We need an overhead air-powered lift assist for car body shops. One person has to pick up a pressed body side, swing it round, set it into a framing fixture and let go. They now do it with two people and a lot of bruised backs. The panel is about 3.7 m long, 1.3 m high and 25 kg, and stays upright throughout. It has a 16 mm gauge hole and a 16 x 20 slot, 682 mm apart, just under the roof edge. Rate the thing for 50 kg in the tool. Load or empty tool should float at any height, and the operator steers by hand: no more than about 80 N to get it moving, and roughly 0.25 m/s up and down.

The floor must stay clear, so everything hangs under roof steel at 4.1 m, and all of it together may weigh 400 kg. The panel's lowest edge has to be set down anywhere from 0.3 to 1.2 m above the floor. We want 2 m of reach from the overhead support, 2.4 m of travel along the line within a 5 m bay, 270 degrees of swing, and 80 degrees of turn either way at the panel. People will walk it into its end stops at 1 m/s. The only supply is compressed air, 6.2 bar at the station. If the air fails or a hose bursts, the panel must neither drop nor come loose. Plan for a million lifts, mostly the 25 kg panel.

We'd sell about 40 a year. It's a middle-priced product: buyers compare, but they pay for something that lasts. We have the usual equipment builder's shop: machining, sheet metal, welding, tube bending, gear cutting and painting. Outside suppliers do castings, forgings, extrusions, mouldings, heat treatment, grinding and plating.

---

**Reaching out without tipping the panel**

The load hangs far from its support, and that sets most of the sizes. With 50 kg about 2.6 m out, some 80 kg of wrist, extension and tool at about 2.1 m, and the links inside that, the support sees about 3.2 kN m of tilt.

A rope balancer is the cheapest lift, but a rope can't push a panel 2 m sideways. A vertical slide can. At 2 m of reach it carries about 2 kN m, which a 0.5 m guide turns into 4 kN at each end. Even at 1% rolling drag that costs the hand 80 N, my whole allowance. A single swinging arm moves easily, but would tilt the panel with every change of height.

So I use two parallel links, 1385 mm between pins and 235 mm apart. About 1 kN m at the links' end gives 4.3 kN in each link when level. On 25 mm pins with a friction of 0.1, four pivots take about 21 N m, or 15 N at the links' end.

The links hang from a 120 x 120 x 5 column under a carriage on two rails, 830 mm apart. One rail would have to resist the tilt in torsion; two resist it as a pair of forces, 3.2 kN m / 0.83 m = 3.9 kN. The price is uplift on one rail, so each trolley also has wheels under the rail's roof, and the hangers must be rigid and hold both ways.

The column flange is 3400 mm above the floor and the upper pivot 1352 mm below it. With level links the panel's lowest edge is then at 0.95 m.

**Making it float**

A cylinder above the upper link pulls on it 583 mm out. Its 400 mm stroke swings the links from 33 degrees down to 19 up: 1.2 m of lift. Pulling keeps the 25 mm rod out of compression.

The empty tool weighs 985 N at the links' end. The rated load adds 490 N, so the cylinder must make 1.5 times the empty pull. At the bottom, where its leverage is worst, that is 5.1 kN. A 100 mm bore would need 6.9 bar, more than I have. A 125 mm bore would need 4.3. I take 150, which needs 3.0 bar and leaves over half the supply to drive air through the valves.

At constant pressure the lift would grow by 40% from bottom to top, some 390 N on the empty tool. An eccentric cam on the upper link therefore works a plunger regulator: 1.97 bar at the bottom, 1.42 at the top. A relay multiplies that once a panel is clamped. At 0.3 m/s of lift the rod moves at about 0.105 m/s and takes 1.8 L/s, so I keep the line from amplifier to cylinder at 13 mm bore; the air runs at about 14 m/s.

With the cylinder stalled at full pressure, the upper link bends with 3 kN m at the lug, about 200 MPa in an 80 x 50 x 4 tube. The lower link has no lug and gets a 3 mm wall.

**Turning, and stopping at a walk**

Two 30214 taper roller bearings, back to back, carry the slew. Their load centres lie about 125 mm apart, so each takes roughly 25 kN from the tilt. Air enters through a swivel above and runs down the hollow spindle, so no hose twists there.

The loaded arm has 768 kg m2. Walked round at 0.56 rad/s, which is 1 m/s at 1.8 m from the column, it brings 120 J to the stop. One profile damper absorbs 160 J at 12 kN or less. The dog that meets it is 20 mm thick and 54 high; 12 kN, 27 mm outside its root fillet, gives about 90 MPa. Along the rails, 252 kg of moving arm plus 50 kg brings 151 J at 1 m/s. Two cellular buffers 100 mm long would take 160 J, which leaves too little in hand, and the rail has no room for thicker ones. So they are 140 mm long: at the same squeeze they take 1.4 times as much, 224 J.

The wrist turns on two 30205 bearings. A friction ring, pressed with 900 N, gives about 8 N m of drag, so that the tool stays where it is left.

**Keeping hold of the panel**

Two 15.7 mm pins enter the gauge hole and slot, and two jaws shut over the roof rail there. Two toggle clamps hold the centre pillar and the wheel house. Rod locks and toggles keep all four shut without air.

The lift turns to its loaded pressure only when all four clamps are shut and two plungers feel a panel. Release needs both hands, and is granted only after the cylinder has fallen to the empty pressure of that height: the panel is standing on something. At the bottom of the stroke the piston itself could rest and imitate that, so a limit valve blocks release over the last 70 mm of lift.

If the supply fails, a blocking valve traps the air. A hose-break valve sits at the cylinder port. The sensing tube has a 0.8 mm orifice, so if it bursts the arm sinks at 15 mm/s at the most.

**Making forty a year**

Most of the structure is S355: sawn tube and laser-cut plate, welded and painted. That needs no tooling, and each order can change its lengths. Bearing seats at the wrist are bored after welding, because the heat moves them. The tool has a welded hub; the clamps' arms, of 25 mm tube, sit in split cross clamps, so that they can be set to a sample panel.

Carriage and trolley bodies are sand-cast A356. A pattern is affordable here, and the carriage joins hub, tapered legs and stop spur in one piece. It needs draft, blended corners and stock on the machined faces. The rails are a 6063-T6 extrusion, since ledges, roof and hanger head are one constant section. Wheels are turned from acetal rod; pins are case-hardened and ground.

Cylinders, valves, bearings, bushes, dampers and fittings are bought. Long air tubes run inside the column. A sheathed bundle of five tubes passes under the lower link, with a free loop at the wrist.

Trolleys and slew unit are built first, bolted to the carriage and run into the rails, whose ends are then closed. Column, links with the wrist housing, cylinder, clevis, extension and tool follow. Shims take up the width of each welded fork. Keeper plates hold the pins, so a pivot comes apart with two screws. The lock-out valve is 1.8 m above the floor.

**Against the brief**

- Payload 50 kg: met in pull; the relay's top ratio of 1.6 gives 60 kg. In strength it stays open until the carriage has its thicker legs.
- Panel upright: met in geometry, as both links are 1385 mm long and their pins 235 mm apart at either end. How far the loaded arm sags out of plumb has yet to be worked out.
- Floating at any height: to be tested; cam and leverage agree within about 1% on paper.
- Set-down from 0.3 to 1.2 m: met; the edge travels from 0.19 to 1.40 m, and release works from about 0.26 m.
- Reach 2 m: met; 2.4 m to the panel at the lowest lift with a straight wrist, 2.2 m with it 45 degrees aside.
- Travel, swing and turn: met, with 2.60 m on 4.2 m rails, 310 degrees, and 90 degrees each way.
- Lift speed, and 80 N to start: to be tested. I expect 0.3 m/s, and about 60 N with the arm across the rails.
- Stops at 1 m/s: missed at the wrist and the slew. The wrist's two buffers take 40 J together; 50 kg at 1 m/s brings 25 J, and the turning of a 3.7 m panel some 30 J more. Stronger dampers must replace them, sized with the tool's own mass, and the cheeks checked for their force. At the slew, nothing is left in hand. Pushed at that speed by the handlebar, 1.64 m out with level links and a straight wrist, the loaded arm brings 143 J to a 160 J damper, and more with the arm low: some 640 kg m2 at 1.41 m make 160 J. The damper needs the next larger size, with room to bulge under the carriage, and the slew's dog and stop a new sum for its force. The other stops are to be tested.
- Gauge hole and slot: met; the 15.7 mm pins stand 682 mm apart, with 0.3 mm of play in the hole and 4.3 mm along the slot.
- Compressed air only, at 6.2 bar: met; nothing is electric, the rated load needs 3.0 bar and the blocking valve 4.
- Under 4.1 m: met, with the top at 3.7 m.
- Clear floor: missed in one point. The supply hose hangs from the carriage and trails on the floor; it must come from an air drop above, on hose trolleys with their own track beside the rails, clear of the buffers.
- 400 kg: met. The pieces add up to about 339 kg, over my own 285 kg budget. That leaves 61 kg for the changes still open.
- Air failure and burst hoses: provided for, to be tested.
- A million lifts: missed at the carriage, whose casting works near its estimated fatigue limit. If it cracks, arm and panel fall, so it needs thicker legs from a new fatigue sum. The column would fall the same way, and has a 5 mm wall for that reason. A 3 mm wall has no reserve at the bracket pads: with 50 kg and a quarter turn in every lift I estimate 0.4 million. At 5 mm the section is 1.55 times as stiff and strong, and as a weld's life goes with the cube of the stress, that makes some 1.5 million, still to be tested. The wall costs 11 kg. It is tapped for the valves' screws, since rivet nuts grip 3 mm at the most.
- Price: not costed. Castings, rails, bought parts and shop hours must be added up for 40 a year before I release it.

Two things the operator will notice. The handlebar rides 240 mm above the panel's lowest edge and its grips hang below it, so a set-down at 0.3 m means stooping to about 0.4 m. To spare backs, low fixtures need a higher handle; trials must show how high. And with a straight wrist and the arm low, the links are at head height, so low places are served with the wrist aside. That will be forgotten, so links, lug and end bracket must be padded wherever a head can meet them. So must the column's foot, which hangs 1.68 m above the floor at any lift. This need is missed so far: the pads' shape and fastening have to be worked out, so that they stay in place and clear the pins, keepers, valves and hose bundle.

The model that follows doesn't have these yet: the stronger dampers at wrist and slew, the air drop, the carriage's thicker legs, the higher handle, and the pads on links, lug, end bracket and column foot. I won't release it until it has them all, down to the padding.

design.py (build123d, millimetres) builds the pieces and their assembly, and ends with product, the parts list, where each made piece names the folder of its shop programs. Its other words: bodies: what moves as one, the first standing still; joins: how the copies of a body hold; joints: a tree, each at 0 in the pose drawn; stops: copies that meet at the end of a range; loops: pins that close a linkage; followers: pushed along until they touch; cables: drawn only; order: each copy with the way it comes from, and how far; show: about six seconds of the product at work; stands: false if it is held, hung or bolted down; mounted: what a wall, door or bench holds; carries: the load of its use; yearly: how many are made in a year; spec: the ratings, loads, sizes and flows of such a product; drives: what moves each axis; tools: tool points with their payload. Part 1 of 5:

FILE: design.py
"""Overhead parallel-link pneumatic lift assist, with a tool that carries a car's body side."""

import math

from build123d import *


# ---------------------------------------------------------------- pose and ranges
HEIGHT = 3400  # floor to the top of the column's flange
SLEW, LIFT, SWING = 10, 5, 24  # arm off the rails, links above level, tool face off the arm
SWING_RANGE = 90  # each way from a straight wrist
BAR_PRESSURE = 6.2
EMPTY_PRESSURE, TOP_RATIO = 1.62, 1.6  # bar that float the empty tool in this pose, and the most that the ratio relay makes of them

# ---------------------------------------------------------------- threads and fasteners
PITCH = {4: 0.7, 5: 0.8, 6: 1, 8: 1.25, 10: 1.5, 12: 1.75, 16: 2, 20: 1.5, 9.73: 0.907, 13.16: 1.337, 20.96: 1.814}
TAP_DRILL = {5: 4.2, 6: 5, 8: 6.8, 10: 8.5, 12: 10.2, 16: 14, 20: 18.5, 9.73: 8.8, 13.16: 11.8}
CLEAR = {4: 4.5, 5: 5.5, 6: 6.6, 8: 9, 10: 11, 12: 13.5, 16: 17.5}
G18, G14, G12 = 9.73, 13.16, 20.96  # ISO 228 pipe threads G1/8, G1/4 and G1/2
CAP_HEAD = {4: (7, 3), 5: (8.5, 4), 6: (10, 5), 8: (13, 6), 10: (16, 8), 12: (18, 10), 16: (24, 14)}  # ISO 4762: head, key
HEXAGON = {6: (10, 4, 5.2, 7), 8: (13, 5.3, 6.8, 9.2), 10: (16, 6.4, 8.4, 11.4), 12: (18, 7.5, 10.8, 14.4), 16: (24, 10, 14.8, 19.6)}  # flats, bolt head, nut, lock nut
LEAD_IN = 1
EDGE_BREAK = 0.4  # on the carriage's milled edges and round the long plates, before painting
VENT = 6
PANEL_NECK = 20  # M20x1.5, on the button valves and the hose swivel
BUFFER, RAIL_BUFFER = (50, 50, 10, 12), (70, 140, 12, 20)  # cellular polyurethane: diameter, length, thread, stud
# Pushed into its stop at 1 m/s by the handlebar, the loaded arm brings 143 J with level links and 160 J with the arm low. One damper takes 160 J, with 12 kN at the most, so the next larger size must replace it.
DAMPER, DAMPER_END, DAMPER_WALL = (54, 50, 12, 16), 47, 9  # hollow barrel of co-polyester: diameter, length, thread, stud
RIVET_NUT = (7, 12, 8.2)  # M5, in the tubes' thin walls: shank, length, countersunk head

# ---------------------------------------------------------------- rails
RAIL_L, RAIL_START, RAIL_Z, GAUGE = 4200, -3200, 122, 830
RAIL_W, RAIL_BOX, RAIL_H = 100, 150, 177
RAIL_WALL, RAIL_FLANGE, RAIL_ROOF, RAIL_SLOT = 6, 10, 7, 31
RAIL_NECK, RAIL_HEAD_W, RAIL_HEAD_T = 12, 70, 10  # the head takes the building's hangers
RAIL_PANEL, RAIL_RECESS = (16, 136), 0.5  # the sunk band along each side
END_STOP, END_BLOCK = 40, (25, 70)

# ---------------------------------------------------------------- trolleys, inside the rails
TROLLEY_T, TROLLEY_HALF, TROLLEY_FOOT, TROLLEY_TOP = 25, 125, 12, 76
TROLLEY_LUG, TROLLEY_LUG_END, TROLLEY_CREST, TROLLEY_NOSE = 42, -76, 128, 123
# Each trolley rocks on two bushes, round a sleeve that its screw clamps between the truck plates at 100 N m, so that its two axles share the load.
TROLLEY_BUSH, TROLLEY_SLEEVE_BORE, TROLLEY_PLAY, TROLLEY_STEP = (25, 28, 11.5, 35, 1.5), 16.2, 0.5, -12  # bush: bore, outside, length, flange, wall
TROLLEY_LUG_T = TROLLEY_T - 2 * TROLLEY_BUSH[4] - TROLLEY_PLAY
WHEEL_D, WHEEL_W, WHEEL_BASE, WHEEL_IN, WHEEL_CHAMFER = 76, 22, 120, 17, 0.5  # solid: 1 kN at the most under the rated load, which gives 20 MPa under the tread
WHEEL_BEARING, WHEEL_LIP, WHEEL_MOUTH = (15, 35, 11), 3, 36  # 6202
ROLLER, ROLLER_X, ROLLER_SEAT, ROLLER_FLAT = (10, 30, 9), 103, 14, 84  # 6200
KICK_GAP, WHEEL_BARB = 1.2, 0.3
AXLE_D, AXLE_SHOULDER, AXLE_END, AXLE_GROOVE = 20, 20, 35, 14.3
WHEEL_Z = RAIL_FLANGE + WHEEL_D / 2
AXLES = [(-WHEEL_BASE / 2, WHEEL_Z), (WHEEL_BASE / 2, WHEEL_Z), (0, RAIL_BOX - RAIL_ROOF - KICK_GAP - WHEEL_D / 2)]
DRAFT, CAST_STOCK = 1.5, 2.5

# ---------------------------------------------------------------- carriage
CARRIAGE_Z, CARRIAGE_H = 34, 76
SIDE_HALF, SIDE_W, TONGUE_FROM, TONGUE_R = 390, 34, 222, 12
LEG_ROOT, LEG_TIP, LEG_X = 54, 24, 170  # sized for A356 as cast
LEG_BLEND = 50  # one wide radius joins the two legs on each side, which bend against each other when the arm stands along the rails
HUB_D, HUB_POCKET, HUB_FLOOR, HUB_CORE, CAST_FILLET = 244, 188, 34, 98, 14
SPUR_ANGLE, SPUR_L, SPUR_W = 45, 240, 60  # carries the filter and the slew stop: 35 MPa under a damper's full force
CROTCH_ANGLE, CROTCH_AT, CROTCH_POCKET = 54, 140, 36  # a pocket thins the casting where the spur meets a leg
TRUCK_T, TRUCK_H, TRUCK_FROM, TRUCK_TO, TRUCK_Z = 10, 56, 232, 520, 76
TRUCK_BOLTS = [(250, 10), (280, 10), (360, 16)]  # place along the rail, thread
TROLLEY_X = 485
FILTER_AT, FILTER_SCREWS = 190, 70  # along the spur
HOSE_X, HOSE_OUT, HOSE_BRACKET, HOSE_SCREWS, BULKHEAD = 340, 65, (44, 94, 3), 24, (PANEL_NECK, 12)  # under the near side bar

# ---------------------------------------------------------------- slew unit behind the near rail, and its stop behind the column
DISC_D, DISC_T = 270, 22
SLEW_BEARING = (70, 125, 26.25, 24, 21, 20, 16, 180, 200)  # 30214: bore, outside, width, cone, cup, rollers, race angle, apex, apex to roller
HOUSING_D, HOUSING_L, HOUSING_BORE, HOUSING_PILOT, PILOT_L = 180, 140, 112, 134, 4
HOUSING_SHOULDERS, HOUSING_PCD, HOUSING_COUNTERBORE, HOUSING_SINK = (38, 110), 154, 26, 15.5
HOUSING_FOOT, HOUSING_WASHER = 42, (13, 24, 2.5)
KEY_HOLE, KEY_PCD = 56, 194  # between the column's screws: they lighten the disc, and let a key pass
HOUSING_Z = CARRIAGE_Z + HUB_FLOOR
SPINDLE_D, SPINDLE_HEAD, SPINDLE_THREAD, SPINDLE_NOSE, SPINDLE_TOP = 90, (100, 10), 65, 25, 243
SPINDLE_SHOULDER = HOUSING_Z + HOUSING_SHOULDERS[0] - SLEW_BEARING[2]
NUT_Z = HOUSING_Z + HOUSING_SHOULDERS[1] + SLEW_BEARING[2]
SPINDLE_WAIST, SPINDLE_RELIEF, SPINDLE_THREAD_END = (69, 106, 178), (202, 207), 221
NUT_D, NUT_H, SLEW_SEAL_W = 90, 14, 12
O_RING, O_RING_Z, O_GROOVE = (21, 2.5), 235, 3.4
CAP_D, CAP_RIM, CAP_ROOM, CAP_PCD, CAP_BOSS, CAP_H = 160, 8, (104, 18), 144, 116, 52
CAP_PILOT, CAP_SWIVEL, CAP_SHOULDER, CAP_NECK = 3, 38, 26, 50
STOP_R, STOP_Z, STOP_WEDGE, STOP_BLOCK, STOP_SCREWS = 190, 1, 25, (70, 60), (-20, 23)  # the dog meets a damper at STOP_R, STOP_WEDGE degrees before the spur
STOP_DOWEL, STOP_DOWELS = (10, 30), [(2, -13), (2, 13)]  # they take the blow, and the screws its moment
STOP_DOWEL_HOLE = 10.1  # the dowels are pressed into the carriage, and the stop slips over both, whatever their distance scatters
DOG_ANGLE, DOG_T, DOG_H, DOG_GAP, DOG_REACH, DOG_ROOT, DOG_FILLET = -110, 20, 54, 3, 218, 156, 12  # the blade: 90 MPa under a damper's full force
DOG_FOOT, DOG_HEEL, DOG_REBATE = 90, 138, (152, 2)  # the foot's width and how far out its ends stand; the rebate clears the column's flange

# ---------------------------------------------------------------- column
COLUMN, COLUMN_WALL, COLUMN_L = 120, 5, 1725  # the wall is sized for fatigue at the bracket pads
FLANGE_D, FLANGE_T, FLANGE_PCD, FLANGE_HOLE, FLANGE_TURN = 280, 25, 220, 110, 15  # a stiff flange keeps the screws' pull from bending the tube's corners
FLANGE_RELIEF = 40  # lightening holes between the screws
FOOT, FOOT_T = 140, 4
GROMMET_DROP, GROMMET_HOLE, CLIP_DROP, CLIP_Y = 229, 20, 156, 40
AMPLIFIER, AMPLIFIER_AT, AMPLIFIER_SCREWS = (110, 64, 42), (12, 402), (70, 36)
AMPLIFIER_PORTS, AMPLIFIER_AXIS = {"exhaust": (-42, G14), "out": (-14, G12), "tool air": (14, G18), "control air": (42, G18)}, 22
BLOCKING_VALVE, BLOCKING_TAP = (28, 38, 46), 30
CONNECTOR, CONNECTOR_AT = (44, 30, 24), (30, 610)
HAND_HOLE, HAND_HOLE_DROP = 50, 85  # in the far wall, at the spindle's fitting

# ---------------------------------------------------------------- valves on the column's far wall
BALANCE_X, RELAY_X, RELAY_DROP = 8, 26, 400
RELAY, RELAY_SCREWS = (44, 56, 30), [(-14, -14), (14, -14)]
SELECTOR, SELECTOR_DROP, SELECTOR_SCREWS = (90, 70, 30), 520, [(-26, -10), (26, -10)]
REGULATOR, REGULATOR_SCREWS = (86, 44, 45), [(-30, 14), (30, -14)]
BLEED, BLEED_AT, BLEED_SCREWS = (30, 38, 25), (30, 1540), [(0, -13), (0, 13)]
LOCKOUT, LOCKOUT_DROP, LOCKOUT_SCREWS, LOCKOUT_PORTS = (70, 56, 35), 1620, [(-27, 20), (27, -20)], 24
# The cam is an eccentric on the upper link. It moves the regulator's plunger 11 mm over the lift, at 0.05 bar a mm,
# so that the pressure falls from 1.97 to 1.42 bar as the linkage's leverage grows, and the lift stays the same within 1%.
CAM_D, CAM_T, CAM_CENTRE, CAM_SPACER = 102, 8, (-12, -12), (6.4, 12, 35)
PLUNGER_D, PLUNGER_ROLLER, PLUNGER_FORK, PLUNGER_OUT = 10, 16, 14, 5
# A lever beside the cam presses the limit valve's plunger in as the lift nears the bottom of its stroke. The valve shuts after 2 mm, 70 mm of lift before the piston lands.
LIMIT, LIMIT_SCREWS, LIMIT_UNDER_PIN, LIMIT_PRESS = (60, 34, 45), [(-20, 11), (20, -11)], 70, 6
TRIP_T, TRIP_W, TRIP_OUT, TRIP_TOE, TRIP_LEAN = 5, 24, 55, 30, 33  # with the links TRIP_LEAN under level its toe stands upright, TRIP_OUT behind the pin

# ---------------------------------------------------------------- parallel links
LINK_L, LINK_GAP, PIVOT_DROP = 1385, 235, 1352
LINK_W, LINK_H, LINK_WALL, LINK_SHORT = 80, 50, 3, 45  # the tube ends short of each pin
UPPER_WALL = 4  # the upper link bends over the lug: 200 MPa with the cylinder stalled at full pressure
LINK_CAP_T, LINK_CAP_LEDGE = 4, 1  # a cap, welded all round before the forks, keeps each tube end square when the tool twists the links
FORK_T, FORK_H, FORK_L, FORK_NOSE, FORK_TAPER = 8, 94, 104, 33, 14
PAD_T, PAD_H = 15, 44
PIVOT_PLATE, PIVOT_BOLTS, PIVOT_RISE = (320, 160, 12), (276, 130), 40
PIVOT_WINDOW = (190, 30)  # between the ribs
RIB_T, RIB_GAP, RIB_L, RIB_END = 6, 38, 300, 26  # no longer than the tumbler takes
BOSS_D, BOSS_L = 42, 74
PIVOT_SHIM = (25.1, 35, 1.4)  # a pack on each side, picked at fitting, leaves 0.2 of play in a welded fork
BUSH = (25, 28, 21.5, 35, 1.5)  # bore, outside, length, flange, wall
PIN_D, PIN_PLAY, PIN_ENDS, PIN_SLOT, PIN_CHAMFER, PIN_CENTRE = 25, 0.03, (2, 9), 4, 1.5, 8.5
KEEPER, KEEPER_SCREWS = (22, 44, 4), (21, 26)  # on the far side
PIVOT_X = -(COLUMN / 2 + PAD_T + PIVOT_PLATE[2] + PIVOT_RISE)
FORK_OUT = LINK_W / 2 + FORK_T

# ---------------------------------------------------------------- lift cylinder and its mounts
ANCHOR_RISE, ANCHOR_OUT, ANCHOR_OFFSET = 660, 53, 22
ANCHOR_PLATE, ANCHOR_PAD, ANCHOR_BOLTS, EAR_R = (150, 130, 12), (160, 130, PAD_T), (114, 44), 27
ANCHOR_WINDOW = (84, 96)
LUG_ALONG, LUG_RISE, LUG_SIDES, LUG_FOOT = 583, 75, (-39, 53), 128
LUG_SLEEVE, LUG_DOWELS = (18, 2.5), (-24, 38)  # two dowels carry the rod's pull, and the bolts clamp on sleeves
LUG_BOLT_OFF = (LINK_H + LUG_SLEEVE[0] + 1) / 2
LUG_BOLTS = [(LUG_RISE + LUG_BOLT_OFF, -21), (LUG_RISE + LUG_BOLT_OFF, 35), (LUG_RISE - LUG_BOLT_OFF, 38)]
EYE_R, EYE_W, EYE_L, EYE_THREAD, EYE_CROSS_PIN = 26, 40, 62, 26, 48
NEEDLE = (25, 32, 20)  # HK2520
EYE_BORE = NEEDLE[1] - 0.02  # N6
SPACER_D, SPACER_BORE, SPACER_L, SPACER_CHAMFER = 36, 25.2, 19.2, 0.5
BORE, BARREL_D, ROD_D, ROD_THREAD, STROKE, PISTON_T = 150, 158, 25, 20, 400, 25
END_CAP, END_CAP_T, TIE_RODS, REAR_EYE, GLAND = 164, 35, 122, 48, (46, 12)
HEAD_Z = REAR_EYE + END_CAP_T + STROKE + PISTON_T
SHUT_LENGTH = 650  # pin to pin, rod in
# At 0.3 m/s of lift 1.8 L/s pass between amplifier and cylinder. That way is nowhere narrower than AIR_BORE: with the breather it costs the hand about 15 N.
AIR_BORE = 13
TAP_X, TAP_BORE, CLIP_OFFSET, CLIP_RISE = -25, 3, 10, 7  # the sensing tube has its own port on the head's far side, and a clip on the cap
ANCHOR_X = -(COLUMN / 2 + ANCHOR_PAD[2] + ANCHOR_PLATE[2] + ANCHOR_OUT)

# ---------------------------------------------------------------- wrist and extension
WRIST_X, WRIST_D, WRIST_L, WRIST_RISE, WRIST_BORE, WRIST_SEAT = 155, 70, 252, 4, 46, 25
WRIST_BEARING = (25, 52, 16.25, 15, 13, 16, 14, 83, 93)  # 30205
WRIST_SEAL = (35, 52, 7)
WEB_H, WEB_T = 180, 25  # the tool twists the web either way as the wrist swings
EAR_T, EAR_Z, EAR_HALF, EAR_NOSE, EAR_TAPER, CLEVIS_DEPTH = 10, 133, 55, 36, 35, 115
WRIST_CONE = WRIST_L / 2 - WRIST_SEAT + WRIST_BEARING[2]  # from the housing's middle to the back of each cone
WRIST_SPACER_L = EAR_Z - WRIST_RISE - WRIST_CONE
WRIST_SHIM, WRIST_WASHER = (17, 24, 1), (17, 50, 3)  # shims on the axle's shoulder, picked at fitting, limit how far the nut draws sleeve and bearings together
WRIST_SLEEVE_L, WRIST_SLEEVE_D = EAR_Z + WRIST_RISE - WRIST_CONE + EAR_T + WRIST_SHIM[2], WRIST_SEAL[0] - 0.04
AXLE_HEAD, AXLE_FLATS, AXLE_STUD, WRIST_AXLE_L = (32, 12), 27, (16, 28, 3.5), 2 * (EAR_Z + EAR_T)  # the stud's thread, length and relief
# Three nested wave washers press a ring on the housing's lower end with 900 N: 8 N m of drag keep the loaded tool where it is left.
FRICTION_RING, FRICTION_HUB, FRICTION_PINS, FRICTION_PIN = (35.4, WRIST_D, 5), (55.5, 5), 46, (5, 20)
WAVE_WASHER, WAVE_WASHERS = (56, 68, 0.8), 3  # bore, outside, thickness
WAVE_ROOM = EAR_Z + WRIST_RISE - WRIST_L / 2 - FRICTION_RING[2]
WRIST_BUFFERS, CHEEK_T, CHEEK_FROM = (170, 110), 5, 28
CHEEK_OUT = WRIST_X - PIVOT_RISE - 2 * PIVOT_PLATE[2] - BUFFER[1]  # a cheek lies flat on two buffers at each end of the swing
FACE, FACE_BOLTS, FACE_DOWELS, FACE_WINDOW = (200, 330, 10), (160, 284), [(-80, 70), (80, -70)], (64, 86)  # dowels and window
BOLT_PLATE_T = 8
BEAM, BEAM_WALL, TOOL_FACE = 100, 3, 740
BEAM_L = TOOL_FACE - CLEVIS_DEPTH - FACE[2] - 2 * BOLT_PLATE_T

# ---------------------------------------------------------------- tool: x along the panel, y toward it, z up from the plate's middle
HUB, HUB_WALL, HUB_Z, HUB_ENDS, HUB_CAP_T = 60, 3, -297, (-360, 20), 5
SOCKET_L, TUBE_PROUD, WELD_PLAY = 125, 6, 0.3  # boom, mast and stem each pass two walls of the hub, and are welded to both
FRAME_Y = FACE[2] + HUB / 2
POST_X, POST_TOP = -40, 120
BIG, SMALL, TUBE_WALL, HEAVY_WALL = 32, 25, 3, 4  # the two sizes of round tube; boom, stem and stem sleeve have the heavy wall
CLAMP_PLAY = 0.2  # in a clamp's bore, for the tube's tolerance and paint
BOOM_END, MAST_X, MAST_TOP, UPRIGHT_X, UPRIGHT_TOP = -1520, -200, 390, -905, 66
BLOCK, BLOCK_WIDE, BLOCK_END, BLOCK_SLIT, BLOCK_WEB = 40, 45, 19, 2, 9  # cross clamps
SHORT_L, DROP_L, HUB_ARM_L, TOP_ARM_L = 150, 335, 195, 250
PANEL_Y, PANEL_T, WHEEL_HOUSE_Y, PANEL_AWAY = 210, 30, 130, 300
ROOF_CLAMP_X, ROOF_CLAMP_Y, ROOF_CLAMP_Z, ROOF_ARM_Z = (-800, -118), 170, 372, 40
CLAMP_FRAME_T, JAW_T, JAW_OFF, JAW_TAIL, CYLINDER_FOOT = 12, 10, 7.2, (-45, 40), (-140, -460)
STUB_AT, STUB_L, LOCATOR_DROP = (-55, -298), 95, 75
PAD_D, PAD_THICK = 36, 12
GAUGE_HOLE, GAUGE_SLOT, LOCATOR_PIN, LOCATOR_LAND, LOCATOR_TIP = 16, 20, (15.7, 28), 12, 3  # the centre pin finds a hole and the rear one a slot
PAD_SHIM = (6.4, 30, 2)  # peeled until the clamp shuts on the panel
CLAMP_CYLINDER = (32, 36, 80, 12)  # bore, barrel, stroke, rod
CLAMP_BODY, CLAMP_PORTS, CLEVIS = (24, 300), (40, 284), (20, 22, 44, 28, 12)
SHUT_VALVE, SHUT_BAND = (16, 14, 28), (34, 8, 1)  # on each clamp's barrel, opened by the piston's magnet in the last 2 mm of the stroke; its band's bore, width and thickness
BAND_LUGS, BAND_SCREW_AT, BAND_SLIT = 10, 23, 1
SEAT_VALVE, SEAT_VALVE_X, SEAT_VALVE_SCREWS, SEAT_PLUNGER = (40, 28, 30), 6, [(-14, -8), (-14, 8)], (8, 22)  # beside the rear locator; its plunger's diameter and height
GUIDE_X, GUIDE_Z, GUIDE_Y, LEDGE_RISE = -385, 284, 192, 43  # with the ledge on the roof rail, the pins stand level with their holes
GUIDE_W, GUIDE_T, GUIDE_LEGS, GUIDE_BEND, GUIDE_R, SENSOR_DROP, SENSOR_NOSE = 50, 5, (62, 70, 95), 40, 6, 42, 14
BOOM_CLAMP_X, DROP_Y, WHEEL_ARM_Z, WHEEL_ARM_L = -1490, -45, -592, 200
HUB_ARM_X, PILLAR_POST_Y, PILLAR_ARM_Z, PILLAR_ARM_L = -27, -125, -490, 355
REST, REST_PLATE_T, REST_SCREWS, REST_CHAMFER = (46, 80, 12), 8, 56, 1
FIN_T, FIN_SPAN, FIN_OUT, FIN_SCREWS = 8, (-92, -32), 70, [(58, -80), (58, -45)]
FINGER_PIVOT, FINGER_T, FINGER_SQUARE, FINGER_PAD_X, FINGER_SWING = (90, -46), 12, 12, 12, 90
VALVE_AT, VALVE_PLATE, VALVE, VALVE_SCREWS = (-308, -240), (100, 140, 5), (70, 90, 36), [(-26, 26), (26, -2)]
VALVE_WINDOW, GUARD_T, GUARD_R = (40, 24, -10), 1.5, 2
STEM_X, STEM_L, STEM_SLOPE, STEM_LEAN, SLEEVE_L = -135, 610, 6, 20, 130
STEM_TURN = 90 - STEM_SLOPE - STEM_LEAN
GUSSET, GUSSET_T = 70, 5
HANDLE_STEM, HANDLE_DROP, HANDLE_BOLT, BREAKOUT = (40, 450), 420, 105, 335
BAR_L, HEAD_BLOCK, HEAD_TOP, HEAD_CHAMFER, HEAD_BORE = 470, (50, 40, 100), 20, 6, SMALL + CLAMP_PLAY
BUTTONS, BUTTON_D, BUTTON_BODY, BUTTON_TRAVEL = [(11, -28), (-11, -65)], 17, (26, 30), 3  # 26 apart, edge to edge, for a gloved thumb
STOP_VALVE, STOP_VALVE_X, STOP_VALVE_SCREWS = (56, 40, 45), 140, [(-21, 0), (21, 0)]
MUSHROOM_D, MUSHROOM_Z, MUSHROOM_TRAVEL = 30, 25, 4
GRIP_D, GRIP_L, GRIP_STUD, GRIP_X = 34, 115, 14, 8
BUNDLE_D, HANDLE_BUNDLE_D, TIE_W, TIE_T = 20, 16, 4.8, 1.3  # sheaths for five and for three tubes of 6
COLUMN_TIE_X, PAIR_R, PAIR_LOOP, STEM_BUNDLE_R, HANDLE_BUNDLE_R = 15, 8, (12, 5.6), 13, 10
SWIVEL, COUPLER, SUPPLY_PLUG = (24, 55), (24, 170), (26, 70)  # diameter, length

# ---------------------------------------------------------------- the body side that the tool carries
PANEL_OUTLINE = [(-1890, -30), (-1745, -25), (-1130, 250), (-880, 325), (-730, 338), (-140, 340), (440, 320, 400), (885, 70), (1260, -180), (1750, -245), (1760, -335),
                 (1525, -490, 300), (1365, -860), (1375, -985), (-1035, -900), (-1020, -730), (-1120, -622), (-1775, -622), (-1945, -530), (-1945, -455), (-1890, -425), (-1845, -250)]
REAR_DOOR = [(-1175, -20, 70), (-820, 250, 200), (-250, 250, 60), (-185, -740, 110), (-775, -725, 100)]
FRONT_DOOR = [(-35, 260, 70), (450, 232, 300), (1075, -150, 120), (1135, -800, 130), (-28, -745, 150)]
SILL = [(-915, -770), (-915, -895), (1190, -968), (1190, -850)]
BRACE = [(-1770, -300), (-1830, -90), (-1775, -60), (-1705, -175), (-1310, 150), (-1225, 55), (-1305, -55), (-1225, -270), (-1400, -300)]
WHEEL_HOUSE = (-1475, -622, (450, 430), (335, 385))
SILL_DIMPLES, DIMPLE_H = [(-635, -832, 120), (-80, -828, 200), (1035, -870, 220)], 110  # place and length
PILLAR_RECESS, PILLAR_OPENING = (-102, -626, 120, 150), (-114, -610, 60, 64)
PANEL_HOLES = [(-853, -814, 50, 20), (-709, -859, 24, 14), (-518, -878, 20, 14), (1290, -702, 66, 54), (-1800, -145, 34, 30), (-1920, -470, 20, 16), (-1185, -175, 24, 20), (350, -850, 40, 18)]  # place, length, width

UP, DOWN = (Align.CENTER, Align.CENTER, Align.MIN), (Align.CENTER, Align.CENTER, Align.MAX)
X, Y, Z, MX, MY, MZ = (1, 0, 0), (0, 1, 0), (0, 0, 1), (-1, 0, 0), (0, -1, 0), (0, 0, -1)


# ================================================================ sketches and holes
def sin(degrees):
    return math.sin(math.radians(degrees))


def cos(degrees):
    return math.cos(math.radians(degrees))


def tan(degrees):
    return math.tan(math.radians(degrees))


def spot(origin, way, x=None):
    """A place at origin with its z along way."""
    return Location(Plane(origin, x_dir=x, z_dir=way))


def corners(w, h):
    return [(sx * w / 2, sy * h / 2) for sx in (-1, 1) for sy in (-1, 1)]


def circle_of(d, count, start=0):
    return [(d / 2 * cos(start + 360 * k / count), d / 2 * sin(start + 360 * k / count)) for k in range(count)]


def outline(points, radius=0, plane=Plane.XY):
    """A polygon of (x, y) or (x, y, radius) with rounded corners."""
    turning = sum(a[0] * b[1] - b[0] * a[1] for a, b in zip(points, points[1:] + points[:1]))
    points = points if turning > 0 else points[::-1]
    with BuildSketch(plane) as sketch:
        Polygon(*[p[:2] for p in points], align=None)
        for p in points:
            if r := p[2] if len(p) > 2 else radius:
                fillet(sketch.vertices().sort_by_distance((*p[:2], 0))[0], r)
    return sketch.sketch


def half_section(points):
    """A turned piece's section, as (radius, z)."""
    return outline(points, plane=Plane.XZ)


def plate_outline(w, h, r=5):
    return outline([(-w / 2, -h / 2), (w / 2, -h / 2), (w / 2, h / 2), (-w / 2, h / 2)], r)


def box_section(w, h, wall):
    with BuildSketch() as sketch:
        RectangleRounded(w, h, 2 * wall)
        RectangleRounded(w - 2 * wall, h - 2 * wall, wall, mode=Mode.SUBTRACT)
    return sketch.sketch


def ring_section(d, bore):
    with BuildSketch() as sketch:
        Circle(d / 2)
        Circle(bore / 2, mode=Mode.SUBTRACT)
    return sketch.sketch


def drilled(at, along, d, through):
    return {"at": at, "along": along, "d": d, "depth": through + 1}


def reamed(at, along, d, through):
    return {"at": at, "along": along, "d": d - 0.3, "depth": through + 2, "ream": d, "countersink": d + LEAD_IN}


def tapped(at, along, size, deep, through=False):
    """A thread, deep long; a blind one is drilled three pitches further."""
    full = deep + 2.5 * PITCH[size] * through
    return {"at": at, "along": along, "d": TAP_DRILL[size], "depth": full + 3 * PITCH[size], "tap": size, "tap_depth": full, "pitch": PITCH[size]}


def riveted(at, along, wall):
    return {**drilled(at, along, RIVET_NUT[0], wall + 1), "countersink": RIVET_NUT[2]}


def cut_holes(holes):
    """Cuts the holes into the piece that is being built."""
    for hole in holes:
        d, tip = hole["d"], hole["d"] / 2 / tan(59)
        with Locations(spot(hole["at"], hole["along"])):
            Cylinder(hole.get("ream", d) / 2, hole["depth"], align=UP, mode=Mode.SUBTRACT)
            if "tap" in hole:
                Cylinder(hole["tap"] / 2, hole["tap_depth"], align=UP, mode=Mode.SUBTRACT)
            if "countersink" in hole:
                Cone(hole["countersink"] / 2, 0, hole["countersink"] / 2, align=UP, mode=Mode.SUBTRACT)
            with Locations((0, 0, hole["depth"])):
                Cone(d / 2, 0, tip, align=UP, mode=Mode.SUBTRACT)


def tapped_plate(points, size, t):
    return [tapped((x, y, t), MZ, size, t, True) for x, y in points]


def flat_piece(shape, t, cut=(), holes=()):
    """A plate: its outline, the round openings (x, y, d) cut with it, and the holes that are drilled."""
    with BuildPart() as plate:
        extrude(shape, amount=t)
        for x, y, d in cut:
            with Locations((x, y, t)):
                Hole(d / 2)
        cut_holes(holes)
    return plate.part


def tube_piece(section, length, holes=()):
    with BuildPart() as tube:
        extrude(section, amount=length)
        cut_holes(holes)
    return tube.part


def turned_piece(profile, holes=()):
    with BuildPart() as piece:
        revolve(half_section(profile), axis=Axis.Z)
        cut_holes(holes)
    return piece.part


def sleeve_profile(d, bore, length, c=SPACER_CHAMFER):
    return [(bore / 2 + c, 0), (d / 2 - c, 0), (d / 2, c), (d / 2, length - c), (d / 2 - c, length), (bore / 2 + c, length), (bore / 2, length - c), (bore / 2, c)]


# ================================================================ rails, trolleys and carriage
RAIL_INSIDE = RAIL_W - 2 * RAIL_WALL
RAIL_BAND = [(RAIL_W / 2, RAIL_PANEL[0] - RAIL_RECESS, 0), *[(RAIL_W / 2 - RAIL_RECESS, z, 0) for z in RAIL_PANEL], (RAIL_W / 2, RAIL_PANEL[1] + RAIL_RECESS, 0)]
RAIL_SIDE = [(RAIL_SLOT / 2, 0, 2), (RAIL_W / 2, 0, 6), *RAIL_BAND, (RAIL_W / 2, RAIL_BOX, 10), (RAIL_NECK / 2, RAIL_BOX, 4), (RAIL_NECK / 2, RAIL_H - RAIL_HEAD_T, 4), (RAIL_HEAD_W / 2, RAIL_H - RAIL_HEAD_T, 2), (RAIL_HEAD_W / 2, RAIL_H, 2)]
RAIL_ROOM = [(RAIL_INSIDE / 2, RAIL_BOX - RAIL_ROOF, 4), (RAIL_INSIDE / 2, RAIL_FLANGE, 3), (RAIL_SLOT / 2, RAIL_FLANGE, 1)]
RAIL_SECTION = RAIL_SIDE + [(-x, y, r) for x, y, r in RAIL_SIDE[::-1] + RAIL_ROOM[::-1]] + RAIL_ROOM
RAIL_WAIST, END_BLOCK_L = RAIL_W - 2 * RAIL_RECESS, RAIL_INSIDE - 0.2
RAIL_HOLES = [drilled((RAIL_WAIST / 2, WHEEL_Z, z), MX, CLEAR[12], RAIL_WAIST) for z in (END_STOP, RAIL_L - END_STOP)]
END_BLOCK_HOLES = [drilled((0, 0, END_BLOCK_L), MZ, CLEAR[12], END_BLOCK_L)]


def make_rail():
    with BuildPart() as rail:
        extrude(outline(RAIL_SECTION), amount=RAIL_L)
        cut_holes(RAIL_HOLES)
    return rail.part


def make_end_block():
    """Shuts the rail, and gives the trolley's buffer a flat face."""
    return tube_piece(Rectangle(*END_BLOCK), END_BLOCK_L, END_BLOCK_HOLES)


TROLLEY_SIDE = [(TROLLEY_LUG, TROLLEY_LUG_END, 24), (TROLLEY_LUG, TROLLEY_FOOT, 12), (TROLLEY_HALF, TROLLEY_FOOT, 4), (TROLLEY_HALF, TROLLEY_TOP - 10, 12), (WHEEL_BASE / 2, TROLLEY_TOP, 20), (18, TROLLEY_CREST, 20)]
TROLLEY_OUTLINE = TROLLEY_SIDE + [(-x, y, r) for x, y, r in TROLLEY_SIDE[::-1]]
TROLLEY_PIVOT = (0, TRUCK_Z - RAIL_Z)
TROLLEY_HOLES = [reamed((*TROLLEY_PIVOT, TROLLEY_LUG_T / 2), MZ, TROLLEY_BUSH[1], TROLLEY_LUG_T), *[reamed((x, y, TROLLEY_T / 2), MZ, AXLE_D, TROLLEY_T) for x, y in AXLES],
                 *[tapped((x, ROLLER_SEAT, 0), Y, 10, 17) for x in (-ROLLER_X, ROLLER_X)], tapped((TROLLEY_NOSE, WHEEL_Z, 0), MX, RAIL_BUFFER[2], RAIL_BUFFER[3] + 3)]


def trolley_casting():
    """The body as poured, with stock on both faces."""
    with BuildPart() as casting:
        extrude(outline(TROLLEY_OUTLINE, plane=Plane.XY.offset(-TROLLEY_T / 2 - CAST_STOCK)), amount=TROLLEY_T + 2 * CAST_STOCK, taper=DRAFT)
    return casting.part


def make_trolley_body():
    with BuildPart() as body:
        add(trolley_casting())
        Box(4 * TROLLEY_HALF, 4 * TROLLEY_HALF, TROLLEY_T, mode=Mode.INTERSECT)
        with Locations(*[(s * (ROLLER_FLAT + 30), ROLLER_SEAT - 10, 0) for s in (-1, 1)]):
            Box(60, 20, 2 * TROLLEY_T, mode=Mode.SUBTRACT)  # seats of the guide rollers
        with Locations(*[(0, TROLLEY_STEP, s * (TROLLEY_LUG_T + TROLLEY_T) / 2) for s in (-1, 1)]):
            Box(2 * TROLLEY_HALF, TROLLEY_HALF, TROLLEY_T, align=(Align.CENTER, Align.MAX, Align.CENTER), mode=Mode.SUBTRACT)  # seats of the bushes' flanges
        split(bisect_by=Plane.YZ.offset(TROLLEY_NOSE), keep=Keep.BOTTOM)  # seat of the buffer
        cut_holes(TROLLEY_HOLES)
    return body.part


TROLLEY_SLEEVE_D = TROLLEY_BUSH[0] - PIN_PLAY


def make_trolley_sleeve():
    return turned_piece(sleeve_profile(TROLLEY_SLEEVE_D, TROLLEY_SLEEVE_BORE, TROLLEY_T))


CIRCLIP_Z, CIRCLIP_SLOT = AXLE_SHOULDER + WHEEL_BEARING[2], 1.1  # DIN 471
AXLE_HALF = [(AXLE_D / 2 + 0.025, AXLE_SHOULDER - 1), (AXLE_D / 2 - 0.5, AXLE_SHOULDER), (WHEEL_BEARING[0] / 2, AXLE_SHOULDER), (WHEEL_BEARING[0] / 2, CIRCLIP_Z), (AXLE_GROOVE / 2, CIRCLIP_Z),
             (AXLE_GROOVE / 2, CIRCLIP_Z + CIRCLIP_SLOT), (WHEEL_BEARING[0] / 2, CIRCLIP_Z + CIRCLIP_SLOT), (WHEEL_BEARING[0] / 2, AXLE_END - 0.6), (WHEEL_BEARING[0] / 2 - 0.6, AXLE_END), (0, AXLE_END)]


def make_trolley_axle():
    return turned_piece([(r, -z) for r, z in AXLE_HALF[::-1]] + AXLE_HALF)


WHEEL_SEAT, WHEEL_SEAT_TOP = WHEEL_BEARING[1] / 2 - 0.04, WHEEL_LIP + WHEEL_BEARING[2]
WHEEL_TREAD = [(WHEEL_D / 2 - WHEEL_CHAMFER, 0), (WHEEL_D / 2, WHEEL_CHAMFER), (WHEEL_D / 2, WHEEL_W - WHEEL_CHAMFER), (WHEEL_D / 2 - WHEEL_CHAMFER, WHEEL_W)]
WHEEL_ENTRY = [(WHEEL_MOUTH / 2 + WHEEL_CHAMFER, WHEEL_W), (WHEEL_MOUTH / 2, WHEEL_W - WHEEL_CHAMFER), (WHEEL_MOUTH / 2, WHEEL_SEAT_TOP + 2.6), (WHEEL_SEAT - WHEEL_BARB, WHEEL_SEAT_TOP + 1.1)]
WHEEL_UNDERCUT = [(WHEEL_SEAT - WHEEL_BARB, WHEEL_SEAT_TOP + 0.7), (WHEEL_SEAT, WHEEL_SEAT_TOP), (WHEEL_SEAT, WHEEL_LIP)]
WHEEL_BORE = [(WHEEL_BEARING[1] / 2 - WHEEL_LIP, z) for z in (WHEEL_LIP, 0)]


def make_trolley_wheel():
    """Its bearing is pressed past a barb, against a lip."""
    return turned_piece(WHEEL_TREAD + WHEEL_ENTRY + WHEEL_UNDERCUT + WHEEL_BORE)


TRUCK_CUT = [(x, 0, m + 0.5) for x, m in TRUCK_BOLTS + [(TROLLEY_X, 16)]]
TRUCK_HOLES = [drilled((x, y, TRUCK_T), MZ, d, TRUCK_T) for x, y, d in TRUCK_CUT]


def make_truck_plate():
    return flat_piece(outline([(TRUCK_FROM, -TRUCK_H / 2, 4), (TRUCK_TO, -TRUCK_H / 2, 12), (TRUCK_TO, TRUCK_H / 2, 12), (TRUCK_FROM, TRUCK_H / 2, 4)]), TRUCK_T, holes=TRUCK_HOLES)


LEG_ANGLE = math.degrees(math.atan2(GAUGE / 2, LEG_X))
SPUR = Rot(0, 0, SPUR_ANGLE)
FILTER_PLACE = SPUR * Pos(FILTER_AT, 0, CARRIAGE_H)
STOP_REACH = DOG_T / 2 + DAMPER[1]
STOP_AT, STOP_HALF = STOP_R * cos(STOP_WEDGE) + STOP_REACH * sin(STOP_WEDGE), STOP_R * sin(STOP_WEDGE) - STOP_REACH * cos(STOP_WEDGE)  # where a damper stands on the stop
SPUR_HOLES = [*[tapped(tuple((SPUR * Pos(STOP_AT + x, 0, 0)).position), Z, 12, 31) for x in STOP_SCREWS],
              *[reamed(tuple((SPUR * Pos(STOP_AT + x, y, 0)).position), Z, STOP_DOWEL[0], STOP_DOWEL[1] / 2) for x, y in STOP_DOWELS]]
HOUSING_SCREWS = circle_of(HOUSING_PCD, 6)
FILTER_HOLES = [tapped(tuple((FILTER_PLACE * Pos(x, 0, 0)).position), MZ, 6, 14) for x in (-FILTER_SCREWS / 2, FILTER_SCREWS / 2)]
TONGUE_HOLES = [drilled((sx * x, sy * (GAUGE + TROLLEY_T) / 2, TRUCK_Z - CARRIAGE_Z), (0, -sy, 0), m + 0.5, TROLLEY_T) for x, m in TRUCK_BOLTS for sx in (-1, 1) for sy in (-1, 1)]
HOSE_POINTS = [(-HOSE_SCREWS / 2, 0), (HOSE_SCREWS / 2, 0)]
HOSE_HOLES = [tapped((HOSE_X + x, -GAUGE / 2, 0), Z, 6, 15) for x, _ in HOSE_POINTS]
CARRIAGE_HOLES = TONGUE_HOLES + FILTER_HOLES + SPUR_HOLES + HOSE_HOLES + [drilled((x, y, HUB_FLOOR), MZ, CLEAR[12], HUB_FLOOR - HOUSING_SINK) for x, y in HOUSING_SCREWS]


def carriage_casting():
    """Two side bars, four tapered legs, the hub and its spur, as poured."""
    root, tip = math.sqrt(HUB_D**2 - LEG_ROOT**2) / 2 - 1, GAUGE / 2 / sin(LEG_ANGLE)
    heel = LEG_ROOT + (LEG_ROOT - LEG_TIP) * root / (tip - root)
    pocket = turned_piece([(0, HUB_FLOOR), (CROTCH_POCKET / 2 - 3, HUB_FLOOR, 8), (CROTCH_POCKET / 2, CARRIAGE_H), (0, CARRIAGE_H)])
    with BuildPart() as casting:
        with BuildSketch() as plan:
            for angle in (LEG_ANGLE, -LEG_ANGLE, 180 + LEG_ANGLE, 180 - LEG_ANGLE):
                Polygon((0, -heel / 2), (tip, -LEG_TIP / 2), (tip, LEG_TIP / 2), (0, heel / 2), rotation=angle, align=None)
            fillet([v for v in plan.vertices() if abs(v.X) < 1], LEG_BLEND)
            Circle(HUB_D / 2)
            Rectangle(SPUR_L, SPUR_W, rotation=SPUR_ANGLE, align=(Align.MIN, Align.CENTER))
            with Locations((0, -GAUGE / 2), (0, GAUGE / 2)):
                Rectangle(2 * SIDE_HALF, SIDE_W)
            fillet([v for v in plan.vertices() if LEG_BLEND < abs(v.X) < SIDE_HALF - 1 and abs(v.Y) > 1], CAST_FILLET)
            fillet([v for v in plan.vertices() if abs(v.X) > SIDE_HALF - 1], 4)
        extrude(amount=CARRIAGE_H, taper=DRAFT)
        floor, wall = HUB_FLOOR + CAST_STOCK, HUB_POCKET / 2 - CAST_STOCK
        revolve(half_section([(0, 0), (HUB_CORE / 2, 0), (HUB_CORE / 2 + 1.5, floor), (wall - 1.5, floor, 5), (wall, CARRIAGE_H), (0, CARRIAGE_H)]), axis=Axis.Z, mode=Mode.SUBTRACT)
        with PolarLocations(CROTCH_AT, 1, CROTCH_ANGLE):
            add(pocket, mode=Mode.SUBTRACT)
    return casting.part


def make_carriage():
    with BuildPart() as carriage:
        add(carriage_casting())
        with BuildSketch():  # the tongues that the truck plates grip
            with Locations(*[(sx * (TONGUE_FROM + 100), sy * GAUGE / 2 + side * (TROLLEY_T / 2 + 15)) for sx in (-1, 1) for sy in (-1, 1) for side in (-1, 1)]):
                RectangleRounded(200, 30, TONGUE_R)
        extrude(amount=CARRIAGE_H, mode=Mode.SUBTRACT)
        with Locations((0, 0, HUB_FLOOR)):
            Cylinder(HUB_POCKET / 2, CARRIAGE_H, align=UP, mode=Mode.SUBTRACT)
            Cylinder(HOUSING_PILOT / 2, PILOT_L + 1, align=DOWN, mode=Mode.SUBTRACT)
        with Locations(*HOUSING_SCREWS):
            Cylinder(HOUSING_COUNTERBORE / 2, HOUSING_SINK, align=UP, mode=Mode.SUBTRACT)
        cut_holes(CARRIAGE_HOLES)
    return carriage.part


def make_hose_bracket():
    """Takes the pull of the supply hose."""
    w, length, t = HOSE_BRACKET
    edge = TROLLEY_T / 2
    return flat_piece(outline([(-w / 2, -edge), (w / 2, -edge), (w / 2, length - edge), (-w / 2, length - edge)], 6), t, [(0, HOSE_OUT, BULKHEAD[0] + 0.5)] + [(x, y, CLEAR[6]) for x, y in HOSE_POINTS])


# ================================================================ slew unit
SLEW_SEAT, SLEW_SHAFT = SLEW_BEARING[1] / 2 - 0.015, SLEW_BEARING[0] / 2  # the seat is N7
SLEW_FIT = SLEW_SHAFT - 0.01  # g6, ground: the load turns with the cones, so they slide on, and the nut sets the pair
HOUSING_OUTSIDE = [(HOUSING_PILOT / 2 - 1, -PILOT_L), (HOUSING_PILOT / 2 - 0.03, 1 - PILOT_L), (HOUSING_PILOT / 2 - 0.03, 0), (HOUSING_D / 2 - 1, 0), (HOUSING_D / 2, 1),
                   (HOUSING_D / 2, HOUSING_FOOT), (CAP_D / 2, HOUSING_FOOT + (HOUSING_D - CAP_D) / 2), (CAP_D / 2, HOUSING_L - 1), (CAP_D / 2 - 1, HOUSING_L)]
HOUSING_INSIDE = [(SLEW_SEAT + 1, -PILOT_L), (SLEW_SEAT, 1 - PILOT_L), (SLEW_SEAT, HOUSING_SHOULDERS[0]), (HOUSING_BORE / 2, HOUSING_SHOULDERS[0]), (HOUSING_BORE / 2, HOUSING_SHOULDERS[1]), (SLEW_SEAT, HOUSING_SHOULDERS[1]), (SLEW_SEAT, HOUSING_L - 1), (SLEW_SEAT + 1, HOUSING_L)]
CAP_SCREWS = circle_of(CAP_PCD, 4, 45)
HOUSING_HOLES = [tapped((x, y, 0), Z, 12, 27) for x, y in HOUSING_SCREWS] + [tapped((x, y, HOUSING_L), MZ, 6, 15) for x, y in CAP_SCREWS]


def make_slew_housing():
    return turned_piece(HOUSING_OUTSIDE + HOUSING_INSIDE[::-1], HOUSING_HOLES)


CAP_OUTSIDE = [(SLEW_SEAT - 0.6, -CAP_PILOT), (SLEW_SEAT - 0.05, 0.6 - CAP_PILOT), (SLEW_SEAT - 0.05, 0), (CAP_D / 2 - 0.5, 0), (CAP_D / 2, 0.5), (CAP_D / 2, CAP_RIM - 0.5), (CAP_D / 2 - 0.5, CAP_RIM), (CAP_BOSS / 2, CAP_RIM), (CAP_BOSS / 2, CAP_SHOULDER - 2),
               (CAP_BOSS / 2 - 2, CAP_SHOULDER), (CAP_NECK / 2, CAP_SHOULDER), (CAP_NECK / 2, CAP_H - 1), (CAP_NECK / 2 - 1, CAP_H)]
CAP_INSIDE = [(CAP_ROOM[0] / 2 + 0.5, -CAP_PILOT), (CAP_ROOM[0] / 2, 0.5 - CAP_PILOT), (CAP_ROOM[0] / 2, CAP_ROOM[1]), (SPINDLE_NOSE / 2 + 1, CAP_ROOM[1]), (SPINDLE_NOSE / 2, CAP_ROOM[1] + 2.5), (SPINDLE_NOSE / 2, CAP_SWIVEL), (G14 / 2, CAP_SWIVEL), (G14 / 2, CAP_H)]
CAP_HOLES = [drilled((x, y, CAP_RIM), MZ, CLEAR[6], CAP_RIM) for x, y in CAP_SCREWS]


def make_swivel_cap():
    """Shuts the housing, and passes the air into the turning spindle."""
    return turned_piece(CAP_OUTSIDE + CAP_INSIDE[::-1], CAP_HOLES)


NOSE_R, AIRWAY, AIRWAY_END, SPINDLE_PORT = SPINDLE_NOSE / 2 - 0.15, 14, 110, 12
SPINDLE_FOOT = -SPINDLE_HEAD[1]

SPINDLE_OUTSIDE = [(SPINDLE_HEAD[0] / 2 - 1, SPINDLE_FOOT), (SPINDLE_HEAD[0] / 2, SPINDLE_FOOT + 1), (SPINDLE_HEAD[0] / 2, 0), (SPINDLE_D / 2, 0), (SPINDLE_D / 2, SPINDLE_SHOULDER - 2), (SPINDLE_D / 2 - 1, SPINDLE_SHOULDER), (SLEW_FIT, SPINDLE_SHOULDER),
                   (SLEW_FIT, SPINDLE_WAIST[1]), (SPINDLE_WAIST[0] / 2, SPINDLE_WAIST[1]), (SPINDLE_WAIST[0] / 2, SPINDLE_WAIST[2]), (SLEW_FIT, SPINDLE_WAIST[2]),
                   (SLEW_FIT, SPINDLE_RELIEF[0] - 1), (SLEW_SHAFT - 1, SPINDLE_RELIEF[0]), (SPINDLE_THREAD / 2 - 1.5, SPINDLE_RELIEF[0]), (SPINDLE_THREAD / 2 - 1.5, SPINDLE_RELIEF[1]), (SPINDLE_THREAD / 2, SPINDLE_RELIEF[1]),
                   (SPINDLE_THREAD / 2, SPINDLE_THREAD_END - 1.5), (SPINDLE_THREAD / 2 - 1.5, SPINDLE_THREAD_END), (NOSE_R, SPINDLE_THREAD_END), (NOSE_R, O_RING_Z - O_GROOVE / 2), (O_RING[0] / 2, O_RING_Z - O_GROOVE / 2),
                   (O_RING[0] / 2, O_RING_Z + O_GROOVE / 2), (NOSE_R, O_RING_Z + O_GROOVE / 2), (NOSE_R, SPINDLE_TOP - 1.5), (NOSE_R - 0.8, SPINDLE_TOP)]


def make_spindle():
    """The disc, and the arm with it, rests on its head."""
    port, narrow = SPINDLE_FOOT + SPINDLE_PORT, TAP_DRILL[G14] / 2
    return turned_piece(SPINDLE_OUTSIDE + [(AIRWAY / 2, SPINDLE_TOP), (AIRWAY / 2, AIRWAY_END), (narrow, AIRWAY_END - (AIRWAY / 2 - narrow) * tan(20)), (narrow, port), (G14 / 2, port), (G14 / 2, SPINDLE_FOOT)])


FLANGE_SCREWS = circle_of(FLANGE_PCD, 6, FLANGE_TURN)
KEY_TURN = FLANGE_TURN + 90
KEY_POINTS = circle_of(KEY_PCD, 6, KEY_TURN)  # through flange and disc, a key reaches each of the housing's screws as the arm is slewed
DISC_BORE = SPINDLE_D + 0.08
DISC_PROFILE = sleeve_profile(DISC_D, DISC_BORE, DISC_T, 1)
DISC_HOLES = tapped_plate(FLANGE_SCREWS, 16, DISC_T) + [drilled((x, y, DISC_T), MZ, KEY_HOLE, DISC_T) for x, y in KEY_POINTS]
STOP_MIDDLE = CARRIAGE_Z - STOP_BLOCK[1] / 2
STOP_SEATS = [((0, STOP_Z - STOP_MIDDLE, s * STOP_HALF), (-sin(STOP_WEDGE), 0, s * cos(STOP_WEDGE))) for s in (-1, 1)]  # place, way out
SLEW_STOP_HOLES = [*[drilled((x, STOP_BLOCK[1] / 2, 0), MY, CLEAR[12], STOP_BLOCK[1]) for x in STOP_SCREWS],
                   *[reamed((x, STOP_BLOCK[1] / 2, z), MY, STOP_DOWEL_HOLE, STOP_DOWEL[1] / 2) for x, z in STOP_DOWELS],
                   *[tapped(at, tuple(-v for v in way), DAMPER[2], DAMPER[3] + 3) for at, way in STOP_SEATS]]
DOG_FLANK = [(DOG_HEEL, DOG_FOOT / 2), (DOG_ROOT, DOG_T / 2, DOG_FILLET), (DOG_REACH, DOG_T / 2, 3)]
DOG_Z = CARRIAGE_Z - DOG_GAP - DOG_H


def make_spindle_disc():
    return turned_piece(DISC_PROFILE, DISC_HOLES)


def dog_outline():
    side = [(SPINDLE_D, DOG_FOOT / 2), *DOG_FLANK]
    with BuildSketch() as sketch:
        add(outline(side + [(p[0], -p[1], *p[2:]) for p in side[::-1]]))
        Circle(DISC_D / 2, mode=Mode.SUBTRACT)
    return sketch.sketch


def make_slew_dog():
    """A blade on a wide foot, which is welded to the disc's rim along its top and both ends. x is outward."""
    with BuildPart() as dog:
        extrude(Plane.XY.offset(DOG_Z) * dog_outline(), amount=DOG_H)
        with Locations((DOG_REBATE[0], 0, DOG_REBATE[1])):
            Box(DOG_FOOT, DOG_FOOT, DOG_H, align=(Align.MAX, Align.CENTER, Align.MAX), mode=Mode.SUBTRACT)
    return dog.part


def make_slew_stop():
    """A wedge with a damper on each flank, square to the dog's path. x is outward and y up."""
    w, h = STOP_BLOCK
    flank = [(x, STOP_HALF + x * tan(STOP_WEDGE)) for x in (-w / 2, w / 2)]
    with BuildPart() as stop:
        extrude(half_section(flank + [(x, -z) for x, z in flank[::-1]]), amount=h / 2, both=True)
        cut_holes(SLEW_STOP_HOLES)
    return stop.part


# ================================================================ column
COLUMN_TUBE_L = COLUMN_L - FLANGE_T - FOOT_T


def on_column(side, x, drop):
    """A point of the tube's near (-1) or far (1) wall, so far under the flange's top."""
    return (x, side * COLUMN / 2, COLUMN_L - FOOT_T - drop)


# Each valve of the far wall: its place (across, under the flange's top), size, screws, and the openings (x, d) through which its tubes run inside the column.
FAR_VALVES = {"Ratio relay": ((-RELAY_X, RELAY_DROP), RELAY, RELAY_SCREWS, []),
              "Sensing valve": ((RELAY_X, RELAY_DROP), RELAY, RELAY_SCREWS, [(0, 10)]),
              "Load selector": ((0, SELECTOR_DROP), SELECTOR, SELECTOR_SCREWS, [(0, 22)]),
              "Balance regulator": ((0, PIVOT_DROP), REGULATOR, REGULATOR_SCREWS, [(0, 22)]),
              "Limit valve": ((RELAY_X, PIVOT_DROP + LIMIT_UNDER_PIN), LIMIT, LIMIT_SCREWS, [(0, 22)]),
              "Bleed valve": (BLEED_AT, BLEED, BLEED_SCREWS, [(0, 10)]),
              "Lock-out valve": ((0, LOCKOUT_DROP), LOCKOUT, LOCKOUT_SCREWS, [(s * LOCKOUT_PORTS / 2, 18) for s in (-1, 1)])}
COLUMN_HOLES = [
    *[tapped(on_column(-1, AMPLIFIER_AT[0] + x, AMPLIFIER_AT[1] + y), Y, 5, COLUMN_WALL, True) for x, y in corners(*AMPLIFIER_SCREWS)],
    drilled(on_column(-1, AMPLIFIER_AT[0] + AMPLIFIER_PORTS["out"][0], AMPLIFIER_AT[1] + AMPLIFIER[1] / 2 + BLOCKING_TAP), Y, 12, COLUMN_WALL),
    tapped(on_column(-1, *CONNECTOR_AT), Y, 5, COLUMN_WALL, True),
    *[tapped(on_column(1, BALANCE_X - across - x, drop - y), MY, 5, COLUMN_WALL, True) for (across, drop), _, screws, _ in FAR_VALVES.values() for x, y in screws],
    *[drilled(on_column(1, BALANCE_X - across - x, drop), MY, d, COLUMN_WALL) for (across, drop), _, _, openings in FAR_VALVES.values() for x, d in openings],
    drilled(on_column(1, 0, HAND_HOLE_DROP), MY, HAND_HOLE, COLUMN_WALL),
    drilled((COLUMN / 2, 0, COLUMN_L - FOOT_T - GROMMET_DROP), MX, GROMMET_HOLE, COLUMN_WALL),
    tapped((-COLUMN / 2, CLIP_Y, COLUMN_L - FOOT_T - CLIP_DROP - 10), X, 5, COLUMN_WALL, True)]


def make_column_tube():
    return tube_piece(box_section(COLUMN, COLUMN, COLUMN_WALL), COLUMN_TUBE_L, COLUMN_HOLES)


RELIEF_POINTS = [p for turn in (60, 120) for p in circle_of(FLANGE_PCD, 2, KEY_TURN + turn)]
FLANGE_HOLES = [drilled((x, y, FLANGE_T), MZ, d, FLANGE_T) for d, points in ((CLEAR[16], FLANGE_SCREWS), (FLANGE_RELIEF, RELIEF_POINTS), (KEY_HOLE, KEY_POINTS[::3])) for x, y in points]


def make_column_flange():
    return flat_piece(ring_section(FLANGE_D, FLANGE_HOLE), FLANGE_T, holes=FLANGE_HOLES)


def make_column_foot():
    return flat_piece(plate_outline(FOOT, FOOT), FOOT_T, [(0, 0, 10)])


PIVOT_PAD_HOLES = tapped_plate([(0, -PIVOT_BOLTS[1] / 2), (0, PIVOT_BOLTS[1] / 2)], 12, PAD_T)
ANCHOR_PAD_HOLES = tapped_plate(corners(*ANCHOR_BOLTS), 12, ANCHOR_PAD[2])


def make_pivot_pad():
    return flat_piece(plate_outline(PAD_H, PIVOT_PLATE[1]), PAD_T, holes=PIVOT_PAD_HOLES)


def make_anchor_pad():
    return flat_piece(plate_outline(*ANCHOR_PAD[:2]) - plate_outline(*ANCHOR_WINDOW, 10), ANCHOR_PAD[2], holes=ANCHOR_PAD_HOLES)


# ================================================================ pivots and links
PIVOT_CUT = [(x, y, CLEAR[12]) for x, y in corners(*PIVOT_BOLTS)]


def make_pivot_plate():
    return flat_piece(plate_outline(*PIVOT_PLATE[:2]) - plate_outline(*PIVOT_WINDOW, 12), PIVOT_PLATE[2], PIVOT_CUT)


def make_pivot_rib():
    with BuildPart() as rib:
        with BuildSketch():
            Polygon((-RIB_L / 2, 0), (RIB_L / 2, 0), (RIB_L / 2, RIB_END), (LINK_GAP / 2, RIB_END), (LINK_GAP / 2, PIVOT_RISE - 4), (-LINK_GAP / 2, PIVOT_RISE - 4), (-LINK_GAP / 2, RIB_END), (-RIB_L / 2, RIB_END), align=None)
            with Locations((-LINK_GAP / 2, PIVOT_RISE), (LINK_GAP / 2, PIVOT_RISE)):
                Circle(BOSS_D / 2, mode=Mode.SUBTRACT)  # saddles for the bosses
        extrude(amount=RIB_T)
    return rib.part


BOSS_BORE = {"at": (0, 0, BOSS_L), "along": MZ, "d": BUSH[1] - 0.25, "depth": BOSS_L + 2, "ream": BUSH[1]}


def make_pivot_boss():
    return turned_piece(sleeve_profile(BOSS_D, BUSH[1], BOSS_L, LEAD_IN))


LINK_TUBE_L = LINK_L - 2 * LINK_SHORT
LINK_HOLES = [reamed((LINK_W / 2, 0, LUG_ALONG + y - LINK_SHORT), MX, 12, LINK_W) for y in LUG_DOWELS]


def make_lower_link():
    return tube_piece(box_section(LINK_W, LINK_H, LINK_WALL), LINK_TUBE_L)


def make_upper_link():
    return tube_piece(box_section(LINK_W, LINK_H, UPPER_WALL), LINK_TUBE_L, LINK_HOLES)


def make_link_cap():
    return flat_piece(plate_outline(LINK_W - 2 * LINK_CAP_LEDGE, LINK_H - 2 * LINK_CAP_LEDGE, 2 * LINK_WALL), LINK_CAP_T, [(0, 0, VENT)])


# Forks, anchor ears and lug plates have the pin at their origin and the keeper toward +x.
PIN_HOLE = [reamed((0, 0, FORK_T), MZ, PIN_D, FORK_T)]
KEEPER_POINTS = [(KEEPER_SCREWS[0], s * KEEPER_SCREWS[1] / 2) for s in (-1, 1)]
KEEPER_HOLES = tapped_plate(KEEPER_POINTS, 6, FORK_T)


def fork_outline():
    side = [(-FORK_NOSE, 14, 16), (-10, FORK_H / 2, 16), (FORK_L - FORK_TAPER, FORK_H / 2, 6), (FORK_L, FORK_H / 2 - FORK_TAPER, 6)]
    return outline(side + [(x, -y, r) for x, y, r in side[::-1]])


def make_fork_plate():
    return flat_piece(fork_outline(), FORK_T, holes=PIN_HOLE)
